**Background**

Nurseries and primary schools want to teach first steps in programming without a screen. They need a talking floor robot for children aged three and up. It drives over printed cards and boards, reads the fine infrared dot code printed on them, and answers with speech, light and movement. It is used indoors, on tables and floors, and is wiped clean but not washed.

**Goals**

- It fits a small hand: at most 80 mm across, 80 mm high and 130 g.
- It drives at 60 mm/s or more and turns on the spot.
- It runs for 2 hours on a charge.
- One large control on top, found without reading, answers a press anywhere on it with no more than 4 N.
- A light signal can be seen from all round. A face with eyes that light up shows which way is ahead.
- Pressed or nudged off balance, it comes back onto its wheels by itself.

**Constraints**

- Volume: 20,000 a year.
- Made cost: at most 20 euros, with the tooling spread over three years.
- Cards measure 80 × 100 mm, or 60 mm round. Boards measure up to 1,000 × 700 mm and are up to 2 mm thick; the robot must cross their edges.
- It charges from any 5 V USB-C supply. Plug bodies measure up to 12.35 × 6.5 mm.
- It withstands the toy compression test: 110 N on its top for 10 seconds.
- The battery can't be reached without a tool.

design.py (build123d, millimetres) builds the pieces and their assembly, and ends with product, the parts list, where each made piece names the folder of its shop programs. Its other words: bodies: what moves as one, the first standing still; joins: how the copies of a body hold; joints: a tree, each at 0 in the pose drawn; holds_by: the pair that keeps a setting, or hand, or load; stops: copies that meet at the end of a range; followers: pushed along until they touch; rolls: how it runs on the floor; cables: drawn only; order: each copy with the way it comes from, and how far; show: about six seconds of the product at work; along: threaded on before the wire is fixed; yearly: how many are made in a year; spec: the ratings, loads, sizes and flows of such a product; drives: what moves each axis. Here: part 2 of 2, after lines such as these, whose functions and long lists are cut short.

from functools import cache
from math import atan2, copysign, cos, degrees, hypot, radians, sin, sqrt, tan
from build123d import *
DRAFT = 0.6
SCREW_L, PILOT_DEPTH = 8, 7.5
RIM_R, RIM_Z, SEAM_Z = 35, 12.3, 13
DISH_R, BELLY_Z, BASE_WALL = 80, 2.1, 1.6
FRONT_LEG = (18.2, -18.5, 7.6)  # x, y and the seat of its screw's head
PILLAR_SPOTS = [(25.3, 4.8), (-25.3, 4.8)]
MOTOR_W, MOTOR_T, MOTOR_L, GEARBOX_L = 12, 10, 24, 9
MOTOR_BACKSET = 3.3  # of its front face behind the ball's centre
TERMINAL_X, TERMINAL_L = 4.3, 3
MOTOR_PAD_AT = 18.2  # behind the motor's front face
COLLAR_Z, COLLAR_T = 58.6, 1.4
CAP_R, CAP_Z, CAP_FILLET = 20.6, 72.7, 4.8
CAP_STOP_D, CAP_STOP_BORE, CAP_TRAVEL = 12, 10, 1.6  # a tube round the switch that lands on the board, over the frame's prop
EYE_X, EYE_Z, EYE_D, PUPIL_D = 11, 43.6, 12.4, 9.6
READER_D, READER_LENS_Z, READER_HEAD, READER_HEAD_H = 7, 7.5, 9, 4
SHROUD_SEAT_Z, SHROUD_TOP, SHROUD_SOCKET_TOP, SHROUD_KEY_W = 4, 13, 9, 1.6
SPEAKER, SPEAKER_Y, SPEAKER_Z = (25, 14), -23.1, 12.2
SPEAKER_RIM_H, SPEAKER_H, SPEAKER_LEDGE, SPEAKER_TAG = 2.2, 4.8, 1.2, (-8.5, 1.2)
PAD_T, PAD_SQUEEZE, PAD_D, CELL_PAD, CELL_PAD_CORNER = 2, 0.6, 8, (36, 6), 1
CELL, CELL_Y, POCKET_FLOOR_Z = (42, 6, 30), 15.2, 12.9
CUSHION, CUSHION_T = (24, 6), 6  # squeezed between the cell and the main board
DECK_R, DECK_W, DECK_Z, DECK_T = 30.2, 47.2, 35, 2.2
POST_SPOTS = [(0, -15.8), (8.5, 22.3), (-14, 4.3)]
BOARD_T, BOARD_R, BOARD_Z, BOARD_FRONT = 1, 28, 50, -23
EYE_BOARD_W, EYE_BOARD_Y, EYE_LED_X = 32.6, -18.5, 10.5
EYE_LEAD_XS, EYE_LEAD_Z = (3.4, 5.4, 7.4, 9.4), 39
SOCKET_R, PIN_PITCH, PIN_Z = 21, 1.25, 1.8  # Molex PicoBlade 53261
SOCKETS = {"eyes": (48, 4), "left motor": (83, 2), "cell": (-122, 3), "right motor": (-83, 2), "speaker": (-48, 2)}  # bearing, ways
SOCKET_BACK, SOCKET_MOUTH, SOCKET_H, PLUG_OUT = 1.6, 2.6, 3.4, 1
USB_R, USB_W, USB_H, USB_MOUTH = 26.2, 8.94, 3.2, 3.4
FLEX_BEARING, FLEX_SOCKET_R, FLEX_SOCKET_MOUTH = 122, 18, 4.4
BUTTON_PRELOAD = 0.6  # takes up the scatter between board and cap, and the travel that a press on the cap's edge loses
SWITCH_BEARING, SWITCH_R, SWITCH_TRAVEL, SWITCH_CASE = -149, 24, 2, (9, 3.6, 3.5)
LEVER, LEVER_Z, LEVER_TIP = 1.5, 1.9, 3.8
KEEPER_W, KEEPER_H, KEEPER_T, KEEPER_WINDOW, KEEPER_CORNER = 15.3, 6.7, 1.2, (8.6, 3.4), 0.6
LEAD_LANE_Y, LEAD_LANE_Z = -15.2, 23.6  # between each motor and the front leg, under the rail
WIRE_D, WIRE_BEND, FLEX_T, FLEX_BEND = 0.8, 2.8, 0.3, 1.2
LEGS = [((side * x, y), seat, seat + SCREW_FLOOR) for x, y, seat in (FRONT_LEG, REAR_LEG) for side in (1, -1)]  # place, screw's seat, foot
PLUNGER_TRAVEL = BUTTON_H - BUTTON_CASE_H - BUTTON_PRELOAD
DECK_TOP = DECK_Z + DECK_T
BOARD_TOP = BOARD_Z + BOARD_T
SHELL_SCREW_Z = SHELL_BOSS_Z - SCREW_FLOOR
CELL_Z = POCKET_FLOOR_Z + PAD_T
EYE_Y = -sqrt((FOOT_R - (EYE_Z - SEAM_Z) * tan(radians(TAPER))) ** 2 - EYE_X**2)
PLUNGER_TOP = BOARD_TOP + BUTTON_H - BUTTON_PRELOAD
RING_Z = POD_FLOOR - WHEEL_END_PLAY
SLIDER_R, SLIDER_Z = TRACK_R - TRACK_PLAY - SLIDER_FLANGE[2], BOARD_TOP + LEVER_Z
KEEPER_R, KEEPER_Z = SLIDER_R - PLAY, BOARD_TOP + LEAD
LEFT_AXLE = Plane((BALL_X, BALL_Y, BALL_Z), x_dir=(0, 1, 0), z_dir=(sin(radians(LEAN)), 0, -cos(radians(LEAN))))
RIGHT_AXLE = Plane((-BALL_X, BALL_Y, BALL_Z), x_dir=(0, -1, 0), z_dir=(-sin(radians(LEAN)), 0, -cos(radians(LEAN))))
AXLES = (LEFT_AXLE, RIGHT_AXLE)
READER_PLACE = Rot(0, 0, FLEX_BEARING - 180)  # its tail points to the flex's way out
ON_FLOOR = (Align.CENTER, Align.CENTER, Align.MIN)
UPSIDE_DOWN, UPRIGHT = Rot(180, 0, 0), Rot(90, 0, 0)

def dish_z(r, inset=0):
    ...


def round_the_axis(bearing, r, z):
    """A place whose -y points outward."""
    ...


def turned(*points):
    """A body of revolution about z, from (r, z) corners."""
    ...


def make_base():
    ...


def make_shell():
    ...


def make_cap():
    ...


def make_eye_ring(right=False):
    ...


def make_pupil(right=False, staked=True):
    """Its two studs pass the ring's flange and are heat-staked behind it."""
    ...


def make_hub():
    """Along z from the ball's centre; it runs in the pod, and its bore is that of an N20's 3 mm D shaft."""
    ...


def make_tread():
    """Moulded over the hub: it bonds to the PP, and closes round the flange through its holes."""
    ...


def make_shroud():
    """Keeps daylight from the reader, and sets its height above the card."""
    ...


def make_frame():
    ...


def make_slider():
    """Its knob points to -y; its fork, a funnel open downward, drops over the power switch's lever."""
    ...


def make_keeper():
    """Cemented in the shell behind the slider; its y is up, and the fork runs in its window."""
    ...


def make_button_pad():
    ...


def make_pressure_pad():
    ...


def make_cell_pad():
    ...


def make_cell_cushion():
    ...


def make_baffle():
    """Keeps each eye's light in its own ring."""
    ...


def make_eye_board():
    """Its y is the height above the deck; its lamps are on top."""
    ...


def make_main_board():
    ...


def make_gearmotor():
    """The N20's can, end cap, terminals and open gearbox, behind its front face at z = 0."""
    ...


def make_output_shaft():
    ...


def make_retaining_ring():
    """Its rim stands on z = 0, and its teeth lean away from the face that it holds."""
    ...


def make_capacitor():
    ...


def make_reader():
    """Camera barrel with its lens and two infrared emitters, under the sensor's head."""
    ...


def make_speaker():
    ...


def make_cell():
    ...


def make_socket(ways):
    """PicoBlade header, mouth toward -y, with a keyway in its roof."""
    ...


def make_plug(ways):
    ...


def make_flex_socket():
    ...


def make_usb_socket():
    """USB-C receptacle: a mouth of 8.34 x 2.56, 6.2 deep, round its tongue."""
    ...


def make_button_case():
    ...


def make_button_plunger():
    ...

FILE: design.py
def make_switch_case():
    with BuildPart() as case:
        Box(*SWITCH_CASE, align=ON_FLOOR)
        with Locations((0, 2.7)):
            with GridLocations(2.5, 0, 3, 1):
                Box(0.6, 1.8, 0.3, align=ON_FLOOR)
        with Locations((0, 0, LEVER_Z)):
            Box(4 + SWITCH_TRAVEL, 2.1, 2.1, mode=Mode.SUBTRACT)
            Box(LEVER + SWITCH_TRAVEL + 0.2, 2, LEVER + 0.1, align=(Align.CENTER, Align.MAX, Align.CENTER), mode=Mode.SUBTRACT)
    return case.part


def make_switch_lever():
    with BuildPart() as lever:
        Box(4, 2, 2)
        Box(LEVER, LEVER_TIP, LEVER, align=(Align.CENTER, Align.MAX, Align.CENTER))
    return lever.part


def make_screw():
    """Pan head 2 x 8 for plastics, with a cross recess."""
    with BuildPart() as screw:
        add(turned((0, -SCREW_L), (0.2, -SCREW_L), (1, 1.6 - SCREW_L), (1, 0), (1.9, 0), (1.9, 1.6), (0, 1.6)))
        fillet(screw.edges().group_by(Axis.Z)[-1], 0.7)
        with Locations((0, 0, 1.6)):
            with PolarLocations(0, 2, angular_range=180):
                Box(2.1, 0.5, 2, mode=Mode.SUBTRACT)
    return screw.part


# Places of the parts on the main board
SOCKET_PLACES = {name: round_the_axis(bearing, SOCKET_R, BOARD_TOP) for name, (bearing, _) in SOCKETS.items()}
USB_PLACE = round_the_axis(180, USB_R, BOARD_TOP)
FLEX_PLACE = round_the_axis(FLEX_BEARING, FLEX_SOCKET_R, BOARD_TOP)
SWITCH_PLACE = round_the_axis(SWITCH_BEARING, SWITCH_R, BOARD_TOP)
LEVER_PLACE = SWITCH_PLACE * Pos(-SWITCH_TRAVEL / 2, 0, LEVER_Z)
MOTOR_PLACES = [axle.offset(-MOTOR_BACKSET).location for axle in AXLES]

if __name__ == "__main__":
    tread, hub, ring, screw = make_tread(), make_hub(), make_retaining_ring(), make_screw()
    gearmotor, output_shaft, capacitor = make_gearmotor(), make_output_shaft(), make_capacitor()
    pressure_pad = make_pressure_pad()
    socket_2, plug_2 = make_socket(2), make_plug(2)
    two_way = [SOCKET_PLACES[name] for name in ("left motor", "right motor", "speaker")]
    assembly = Compound(children=[
        Location() * make_base(),  # Base-1
        Location() * make_shell(),  # Shell-1
        Location() * make_cap(),  # Cap-1
        Location((0, 0, PLUNGER_TOP)) * make_button_pad(),  # Button pad-1
        Location() * make_frame(),  # Frame-1
        Location((EYE_X, EYE_Y, EYE_Z)) * make_eye_ring(),  # Left eye ring-1
        Location((-EYE_X, EYE_Y, EYE_Z)) * make_eye_ring(right=True),  # Right eye ring-1
        Location((EYE_X, EYE_Y, EYE_Z)) * make_pupil(),  # Left pupil-1
        Location((-EYE_X, EYE_Y, EYE_Z)) * make_pupil(right=True),  # Right pupil-1
        *[axle.location * tread for axle in AXLES],  # Tread
        *[axle.location * hub for axle in AXLES],  # Hub
        *[axle.offset(RING_Z).location * UPSIDE_DOWN * ring for axle in AXLES],  # Retaining ring
        *[place * gearmotor for place in MOTOR_PLACES],  # Gearmotor
        *[place * output_shaft for place in MOTOR_PLACES],  # Gearmotor shaft
        *[place * Pos(0, 0, 0.6 - MOTOR_L - TERMINAL_L) * capacitor for place in MOTOR_PLACES],  # Motor capacitor
        READER_PLACE * make_shroud(),  # Reader shroud-1
        READER_PLACE * make_reader(),  # Reader-1
        Location((0, SPEAKER_Y, SPEAKER_Z)) * make_speaker(),  # Speaker-1
        *[Pos(0, y, SPEAKER_Z + SPEAKER_H) * pressure_pad for y in (0, SPEAKER_Y)],  # Pressure pad
        *[place * Pos(0, MOTOR_T / 2 + PAD_T, -MOTOR_PAD_AT) * UPRIGHT * pressure_pad for place in MOTOR_PLACES],  # Pressure pad
        Location((0, CELL_Y, CELL_Z)) * make_cell(),  # Cell-1
        Location((0, CELL_Y, POCKET_FLOOR_Z)) * make_cell_pad(),  # Cell pad-1
        Location((0, CELL_Y, CELL_Z + CELL[2])) * make_cell_cushion(),  # Cell cushion-1
        Pos(0, EYE_BOARD_Y, DECK_TOP) * UPRIGHT * make_eye_board(),  # Eye board-1
        Pos(0, EYE_BOARD_Y - BOARD_T, EYE_Z) * UPRIGHT * make_baffle(),  # Eye baffle-1
        Location((0, 0, BOARD_Z)) * make_main_board(),  # Main board-1
        Location((0, 0, BOARD_TOP)) * make_button_case(),  # Button switch-1
        Location((0, 0, BOARD_TOP - BUTTON_PRELOAD)) * make_button_plunger(),  # Button plunger-1
        SWITCH_PLACE * make_switch_case(),  # Power switch-1
        LEVER_PLACE * make_switch_lever(),  # Power switch lever-1
        LEVER_PLACE * Pos(0, SWITCH_R - SLIDER_R, 0) * make_slider(),  # Slider-1
        round_the_axis(SWITCH_BEARING, KEEPER_R, KEEPER_Z) * Rot(90 - DRAFT, 0, 0) * Pos(0, 0, -KEEPER_T) * make_keeper(),  # Slider keeper-1
        USB_PLACE * make_usb_socket(),  # Charging socket-1
        FLEX_PLACE * make_flex_socket(),  # Flex socket-1
        *[place * socket_2 for place in two_way],  # Two-way socket
        *[place * plug_2 for place in two_way],  # Two-way plug
        SOCKET_PLACES["cell"] * make_socket(3),  # Cell socket-1
        SOCKET_PLACES["cell"] * make_plug(3),  # Cell plug-1
        SOCKET_PLACES["eyes"] * make_socket(4),  # Eye socket-1
        SOCKET_PLACES["eyes"] * make_plug(4),  # Eye plug-1
        *[Pos(*spot, seat) * UPSIDE_DOWN * screw for spot, seat, _ in LEGS],  # Screw
        *[Pos(x, y, BOARD_TOP) * screw for x, y in POST_SPOTS],  # Screw
        *[Pos(x, y, SHELL_SCREW_Z) * UPSIDE_DOWN * screw for x, y in PILLAR_SPOTS],  # Screw
    ])


def xyz(vector):
    return [round(value, 3) for value in Vector(vector)]


def spot_on(place, x=0, y=0, z=0):
    return (place * Pos(x, y, z)).position


def way_of(place, x=0, y=0, z=0):
    return xyz(spot_on(place, x, y, z) - spot_on(place))


def cable(corners, colour, d=WIRE_D, bend=WIRE_BEND):
    """A lead along straight runs, with a bend at each corner."""
    corners = [Vector(corner) for corner in corners]
    runs = [(b - a).normalized() for a, b in zip(corners, corners[1:])]
    through = [(corners[0], runs[0])]
    for corner, before, after in zip(corners[1:], runs, runs[1:]):
        back = bend * tan(radians(before.get_angle(after)) / 2)
        through += [(corner - before * back, before), (corner + after * back, after)]
    through.append((corners[-1], runs[-1]))
    kept = through[:1] + [b for a, b in zip(through, through[1:]) if (b[0] - a[0]).length > 0.05]
    return {"d": d, "finish": f"{colour} plastic", "through": [["body", xyz(point), xyz(way)] for point, way in kept]}


def into_plug(name, pin, from_z):
    """The corners of a wire's last stretch: up through the main board's open notch, and in to the plug."""
    place, x = SOCKET_PLACES[name], (pin - (SOCKETS[name][1] - 1) / 2) * PIN_PITCH
    plug = -SOCKET_MOUTH - PLUG_OUT
    turn = plug - WIRE_BEND - 0.4
    return [spot_on(place, x, y, z) for y, z in ((turn, from_z - BOARD_TOP), (turn, PIN_Z), (plug, PIN_Z))]


def motor_wire(name, side, pin):
    """Forward off its tag, out under the frame's rail, and up past the side of the deck."""
    rear = pin == (side > 0)
    tag = lambda along, across: spot_on(MOTOR_PLACES[0], along, across, -MOTOR_L - TERMINAL_L / 2)
    start = [tag(TERMINAL_X, -0.75), tag(TERMINAL_X - 1.8, -2.2)] if rear else [tag(-TERMINAL_X - 0.2, 0)]
    z, x = LEAD_LANE_Z - rear * PIN_PITCH, FRONT_LEG[0]
    lane = [(start[-1].X, LEAD_LANE_Y, start[-1].Z), (x - 3 - rear, LEAD_LANE_Y, z), (x + 5 + rear, LEAD_LANE_Y, z)]
    return [*((side * x, y, z) for x, y, z in (*start, *lane)), *into_plug(name, pin, DECK_Z - 3 * rear)]


def speaker_wire(pin):
    """Round the front of the frame's leg, and up past the side of the deck."""
    x, z = SPEAKER_TAG[0] + (2 * pin - 1) * SPEAKER_TAG[1], SPEAKER_Z + SPEAKER_RIM_H + 0.3
    round_leg = [round_the_axis(bearing, r, height).position for bearing, r, height in ((-38, 30.2, 20 + 1.5 * pin), (-60 + 2.5 * pin, 30.2, 26 + pin), (-60 + 2.5 * pin, 29.4, DECK_TOP + 2))]
    return [(x, SPEAKER_Y, z), (x, SPEAKER_Y, z + 4 + 2 * pin), *round_leg, *into_plug("speaker", pin, BOARD_Z - 4)]


def cell_wire(pin):
    """From the cell's far end, lying slack along its front under the main board."""
    x, y, top = CUSHION[0] / 2 + (1 + pin) * PIN_PITCH, CELL_Y - CELL[1] / 2 - (1 + pin) * PIN_PITCH, CELL_Z + CELL[2]
    lane = [(x, CELL_Y, top + WIRE_BEND), (x, y - 1.5, top + WIRE_BEND), (-CUSHION[0] / 2, y, top + WIRE_BEND)]
    return [(x, CELL_Y, top), *lane, *into_plug("cell", pin, BOARD_TOP + PIN_Z - 2 * WIRE_BEND)]


def eye_wire(pin):
    x, last = EYE_LEAD_XS[-1 - pin], into_plug("eyes", pin, BOARD_TOP + PIN_Z - 2 * WIRE_BEND)
    inward = Vector(way_of(SOCKET_PLACES["eyes"], y=10))
    return [(x, EYE_BOARD_Y, EYE_LEAD_Z), (x, EYE_BOARD_Y + 3.2 + pin * 0.7, EYE_LEAD_Z), last[0] + inward, *last]


def reader_flex():
    """Along the base's floor, up past the side of the deck, through a service loop under the main board, and straight into its socket."""
    start, end = SHROUD_TOP + READER_HEAD_H - 0.8, BOARD_TOP + 0.9
    on_floor = [(r, dish_z(r, BASE_WALL) + 0.8) for r in (14, 30.4)]
    loop = [(29.6, BOARD_Z - 4), (23, BOARD_Z - 4), (23, BOARD_Z - 1.4), (28.8, BOARD_Z - 1.4)]
    way = [(READER_HEAD / 2, start), (READER_HEAD - 1, start), *on_floor, *loop, (28.8, end), (FLEX_SOCKET_R + FLEX_SOCKET_MOUTH - 2.5, end)]
    return [round_the_axis(FLEX_BEARING, r, z).position for r, z in way]


def moulded(folder, material, finish, **more):
    return {"folder": folder, "material": material, "finish": finish, **more}


def bought(name, material, finish, grams):
    return {"bought": name, "material": material, "finish": finish, "grams": grams}


def put(*copies, way=(0, 0, 1), travel=60):
    return {"put": list(copies), "from": list(way), "travel": travel}


def screws(first, last):
    return [f"Screw-{n}" for n in range(first, last + 1)]


GEARMOTOR = "N20 gear motor 3 V 0.5 W, 100:1, 150 rpm, 3 mm D shaft"
BUTTON = "long-travel tactile switch 6 x 6 x 5 SMD, 1.3 mm, 2.5 N, with its silicone return dome"
SLIDE_SWITCH = "slide switch JS102011SAQN with detent, 6 V 0.3 A"
DOWN = (0, 0, -1)
PLUGS = {"Two-way plug-1": "left motor", "Two-way plug-2": "right motor", "Two-way plug-3": "speaker", "Eye plug-1": "eyes", "Cell plug-1": "cell"}
SOLDERED = ["Charging socket-1", "Flex socket-1", *(plug.replace("plug", "socket") for plug in PLUGS)]

product = {
    "name": "Talking floor robot for children",
    "yearly": 20000,
    "pieces": {
        "Base": moulded("base", "ABS", "#1d1f1f plastic"),
        "Shell": moulded("shell", "ABS", "#f4f4f2 plastic"),
        "Cap": moulded("cap", "PC", "#e6ebf3 plastic"),
        "Frame": moulded("frame", "ABS", "#8b8e90 plastic"),
        "Left eye ring": moulded("left_eye_ring", "PC", "#7f98b0 plastic"),
        "Right eye ring": moulded("right_eye_ring", "PC", "#7f98b0 plastic"),
        "Left pupil": moulded("left_pupil", "ABS", "#1d1f1f plastic", set=True),
        "Right pupil": moulded("right_pupil", "ABS", "#1d1f1f plastic", set=True),
        "Tread": moulded("tread", "TPE", "black rubber"),
        "Hub": moulded("hub", "PP", "black plastic"),
        "Reader shroud": moulded("reader_shroud", "ABS", "black plastic"),
        "Slider": moulded("slider", "ABS", "#f4f4f2 plastic"),
        "Slider keeper": {"folder": "slider_keeper", "material": "ABS", "finish": "#f4f4f2 plastic"},
        "Button pad": {"folder": "button_pad", "material": "rubber EPDM", "finish": "white rubber"},
        "Pressure pad": {"folder": "pressure_pad", "material": "foam", "finish": "black foam"},
        "Cell pad": {"folder": "cell_pad", "material": "foam", "finish": "black foam"},
        "Cell cushion": {"folder": "cell_cushion", "material": "foam", "finish": "black foam"},
        "Eye baffle": {"folder": "eye_baffle", "material": "foam", "finish": "black foam"},
        "Main board": {"folder": "main_board", "material": "FR4", "finish": "green plastic"},
        "Eye board": {"folder": "eye_board", "material": "FR4", "finish": "green plastic"},
        "Gearmotor": bought(GEARMOTOR, "steel", "zinc steel", 8.8),
        "Gearmotor shaft": bought(GEARMOTOR, "steel", "stainless steel", 0.9),
        "Retaining ring": bought("push-on retaining ring ZA 5, 5 x 10 x 0.25", "spring steel", "blackened steel", 0.1),
        "Motor capacitor": bought("axial ceramic capacitor 100 nF 50 V", "ceramic", "#d9a21b plastic", 0.1),
        "Reader": bought("infrared dot-code (OID) camera module with decoder, 3.3 V 15 mA", "ABS", "black plastic", 1.5),
        "Speaker": bought("oval speaker 2514, 8 ohm 1 W, with rim gasket", "steel", "blackened steel", 3),
        "Cell": bought("lithium-polymer cell 603040, 3.7 V 700 mAh, with protection and thermistor", "aluminium", "aluminium", 14),
        "Button switch": bought(BUTTON, "PA6", "black plastic", 0.2),
        "Button plunger": bought(BUTTON, "PA6", "black plastic", 0.05),
        "Power switch": bought(SLIDE_SWITCH, "steel", "zinc steel", 0.3),
        "Power switch lever": bought(SLIDE_SWITCH, "PA6", "black plastic", 0.05),
        "Charging socket": bought("USB-C receptacle USB4125, 5 V 3 A", "stainless steel", "stainless steel", 0.6),
        "Flex socket": bought("flat-flex connector FH12-6S-0.5SH", "PA6", "#d8cfb4 plastic", 0.1),
        "Two-way socket": bought("PicoBlade header 53261-0271, 1 A", "PA6", "#efe9d6 plastic", 0.1),
        "Two-way plug": bought("PicoBlade plug 51021-0200, 1 A", "PA6", "white plastic", 0.05),
        "Cell socket": bought("PicoBlade header 53261-0371, 1 A", "PA6", "#efe9d6 plastic", 0.1),
        "Cell plug": bought("PicoBlade plug 51021-0300, 1 A", "PA6", "white plastic", 0.05),
        "Eye socket": bought("PicoBlade header 53261-0471, 1 A", "PA6", "#efe9d6 plastic", 0.1),
        "Eye plug": bought("PicoBlade plug 51021-0400, 1 A", "PA6", "white plastic", 0.05),
        "Screw": {"bought": "TAPPING 2x8"},
    },
    "bodies": {
        "body": [],
        "left wheel": ["Tread-1", "Hub-1", "Retaining ring-1", "Gearmotor shaft-1"],
        "right wheel": ["Tread-2", "Hub-2", "Retaining ring-2", "Gearmotor shaft-2"],
        "cap": ["Cap-1", "Button pad-1"],
        "plunger": ["Button plunger-1"],
        "slider": ["Slider-1", "Power switch lever-1"],  # the fork has 0.3 of play on the lever
    },
    "joins": [
        *[[f"Tread-{n}", f"Hub-{n}", "overmould"] for n in (1, 2)],
        *[[f"Retaining ring-{n}", f"Hub-{n}", "press"] for n in (1, 2)],
        *[[f"Motor capacitor-{n}", f"Gearmotor-{n}", "solder"] for n in (1, 2)],
        *[[f"{side} pupil-1", f"{side} eye ring-1", "stake"] for side in ("Left", "Right")],
        *[[f"{side} eye ring-1", "Shell-1", "glue"] for side in ("Left", "Right")],
        ["Pressure pad-1", "Reader-1", "glue"],
        ["Pressure pad-2", "Speaker-1", "glue"],
        *[[f"Pressure pad-{n + 2}", f"Gearmotor-{n}", "glue"] for n in (1, 2)],
        *[[pad, "Cell-1", "glue"] for pad in ("Cell pad-1", "Cell cushion-1")],  # self-adhesive on one face: the cell lifts out freely
        ["Button pad-1", "Cap-1", "glue"],
        ["Slider keeper-1", "Shell-1", "glue"],
        ["Eye baffle-1", "Eye board-1", "glue"],
        *[[part, "Main board-1", "solder"] for part in ("Button switch-1", "Power switch-1", *SOLDERED)],
        *[[plug, plug.replace("plug", "socket"), "press"] for plug in PLUGS],  # a friction lock that a hand undoes
    ],
    "joints": [
        {"name": "left wheel", "type": "hinge", "on": "body", "moves": "left wheel", "at": xyz(LEFT_AXLE.origin), "axis": xyz(LEFT_AXLE.z_dir)},
        {"name": "right wheel", "type": "hinge", "on": "body", "moves": "right wheel", "at": xyz(RIGHT_AXLE.origin), "axis": xyz(-RIGHT_AXLE.z_dir)},
        {"name": "button", "type": "slide", "on": "body", "moves": "cap", "at": [0, 0, COLLAR_Z], "axis": list(DOWN), "range": [0, CAP_TRAVEL], "holds_by": ["Button pad-1", "Button plunger-1"]},
        {"name": "plunger", "type": "slide", "on": "body", "moves": "plunger", "at": [0, 0, BOARD_TOP], "axis": list(DOWN), "range": [0, PLUNGER_TRAVEL], "holds_by": ["Button plunger-1", "Button switch-1"]},
        {"name": "power", "type": "slide", "on": "body", "moves": "slider", "at": xyz(LEVER_PLACE.position), "axis": way_of(LEVER_PLACE, x=1), "range": [0, SWITCH_TRAVEL], "holds_by": ["Power switch lever-1", "Power switch-1"]},
    ],
    "followers": [{"joint": "plunger", "between": ["Button plunger-1", "Button pad-1"], "toward": -1}],
    "stops": [
        {"joint": "button", "at": 0, "between": ["Cap-1", "Shell-1"]},
        {"joint": "button", "at": CAP_TRAVEL, "between": ["Cap-1", "Main board-1"]},
        *[{"joint": "power", "at": end, "between": ["Power switch lever-1", "Power switch-1"]} for end in (0, SWITCH_TRAVEL)],
    ],
    # 150 rpm on a rolling radius of 4.7 mm gives 74 mm/s, or 190 degrees a second on the spot; the bridge's current limit sets the peak torque.
    "drives": [{"joint": joint, "by": [f"Gearmotor-{n}", f"Gearmotor shaft-{n}"], "rated": 0.015, "peak": 0.04, "speed": 900, "brake": False} for n, joint in ((1, "left wheel"), (2, "right wheel"))],

    "rolls": {"along": [0, -1, 0], "wheels": [["left wheel", "Tread-1"], ["right wheel", "Tread-2"]]},  # the base's skid slides behind them
    # Rails
    #   VBUS   5 V, 1 A, from the USB-C socket; the TP4056 charges the cell with 0.4 A and watches its thermistor.
    #   VBAT   3.7 V, 700 mAh, 1 A at most, from the cell by three wires (plus, minus, thermistor) to BT1, through the resettable fuse F1.
    #   VSYS   VBAT behind the MOSFET that the power switch opens; off, it cuts the drives, lamps and sound.
    #   +3V3   0.1 A, from VSYS by the AP2112K, for the processor, the speech flash, the reader and the cap lamps.
    # Loads and inputs
    #   Left and right motor: bridges A and B of the DRV8847 on VSYS, each pulsed down to 3 V and limited to 0.27 A, two wires to J3 and J4.
    #     The processor reads both shunts, and stops the drives on a stall.
    #   Speaker: PAM8302A on VSYS, 0.2 A mean, two wires to J5.
    #   Eyes: VSYS and a processor pin each, 8 mA, four wires to J6. Cap lamps: two each of red, green and blue on the board, 5 mA from +3V3 to a processor pin for each colour.
    #   Reader: +3V3 and the processor's two-wire bus, a six-way flat flex to J7. Cap button: a processor input.
    #   There is no brake and no encoder: the printed code corrects the course.
    "cables": [
        *[cable(motor_wire(name, side, pin), colour) for name, side in (("left motor", 1), ("right motor", -1)) for pin, colour in enumerate(("red", "black"))],
        *[cable(speaker_wire(pin), colour) for pin, colour in enumerate(("black", "red"))],
        *[cable(cell_wire(pin), colour) for pin, colour in enumerate(("red", "black", "yellow"))],
        *[cable(eye_wire(pin), colour) for pin, colour in enumerate(("red", "blue", "red", "white"))],
        cable(reader_flex(), "orange", FLEX_T, FLEX_BEND),
    ],
    "order": [
        {"put": ["Base-1"]},
        # Each ring is pressed on against a nest under the wheel, before the motors are there.
        *[step for n in (1, 2) for step in (
            {"group": f"wheel {n}", "steps": [{"put": [f"Hub-{n}"]}, put(f"Tread-{n}", way=xyz(AXLES[n - 1].z_dir), travel=10)]},  # the tread is moulded on, not pushed on
            put(f"@wheel {n}", way=xyz(AXLES[n - 1].z_dir), travel=20),
            put(f"Retaining ring-{n}", way=xyz(-AXLES[n - 1].z_dir), travel=40))],
        put("Reader shroud-1", "Speaker-1"),
        put("Reader-1"),
        put("Pressure pad-1", "Pressure pad-2"),
        *[step for n in (1, 2) for step in (
            {"group": f"drive {n}", "steps": [
                {"put": [f"Gearmotor-{n}", f"Gearmotor shaft-{n}"]},
                put(f"Motor capacitor-{n}", way=xyz(-AXLES[n - 1].z_dir), travel=10),
                put(f"Pressure pad-{n + 2}", way=xyz(AXLES[n - 1].y_dir), travel=10)]},
            put(f"@drive {n}", way=xyz(-AXLES[n - 1].z_dir), travel=40))],
        put("Frame-1"),  # the leads and the flex lie out over the base's rim; none passes through the frame
        put(*screws(1, 4), way=DOWN, travel=20),
        {"group": "cell", "steps": [{"put": ["Cell-1"]}, put("Cell pad-1", way=DOWN, travel=10), put("Cell cushion-1", travel=10)]},
        put("@cell"),
        {"group": "eye lamps", "steps": [{"put": ["Eye board-1"]}, put("Eye baffle-1", way=(0, -1, 0), travel=10)]},
        put("@eye lamps", travel=30),
        {"group": "electronics", "steps": [
            {"put": ["Main board-1"]},
            put(*SOLDERED, travel=10),
            put("Button switch-1", "Button plunger-1", travel=10),
            put("Power switch-1", "Power switch lever-1", travel=10)]},
        put("@electronics", travel=20),
        put(*screws(5, 7), travel=20),
        *[put(plug, way=way_of(SOCKET_PLACES[name], y=-1), travel=20) for plug, name in PLUGS.items()],
        {"group": "button", "steps": [{"put": ["Cap-1"]}, put("Button pad-1", way=DOWN, travel=15)]},
        put("@button", travel=20),  # it stands on the plunger, its stop tube round the switch, until the shell comes over it
        *[{"group": f"{side} eye", "steps": [{"put": [f"{side} eye ring-1"]}, put(f"{side} pupil-1", way=(0, -1, 0), travel=15)]} for side in ("Left", "Right")],
        {"group": "head", "steps": [
            {"put": ["Shell-1"]},
            *[{"put": [f"@{side} eye"], "path": [[0, 8, 0], [0, 0, -50]]} for side in ("Left", "Right")],
            {"put": ["Slider-1"], "path": [way_of(SWITCH_PLACE, y=6), [0, 0, -50]]},
            {"put": ["Slider keeper-1"], "path": [way_of(SWITCH_PLACE, y=4), [0, 0, -50]]}]},
        put("@head"),  # the fork's funnel draws the slider to the lever
        put(*screws(8, 9), way=DOWN),
    ],
    "show": [
        {"move": {"power": SWITCH_TRAVEL}, "seconds": 0.4},
        {"light": True, "seconds": 0.3},
        {"move": {"button": CAP_TRAVEL}, "seconds": 0.2},
        {"move": {"button": 0}, "seconds": 0.2},
        {"move": {"roll": 100}, "seconds": 1.5},
        {"move": {"roll": 200}, "seconds": 1.5},
        {"move": {"roll": 60}, "seconds": 2},
    ],
    "spec": {"size": [2 * RIM_R, 2 * RIM_R, CAP_Z], "grams": 100, "volts": 3.7, "run_hours": 2, "loads": [{"on": "Cap-1", "newtons": 110, "way": list(DOWN), "at": [0, 0, CAP_Z]}]},
}
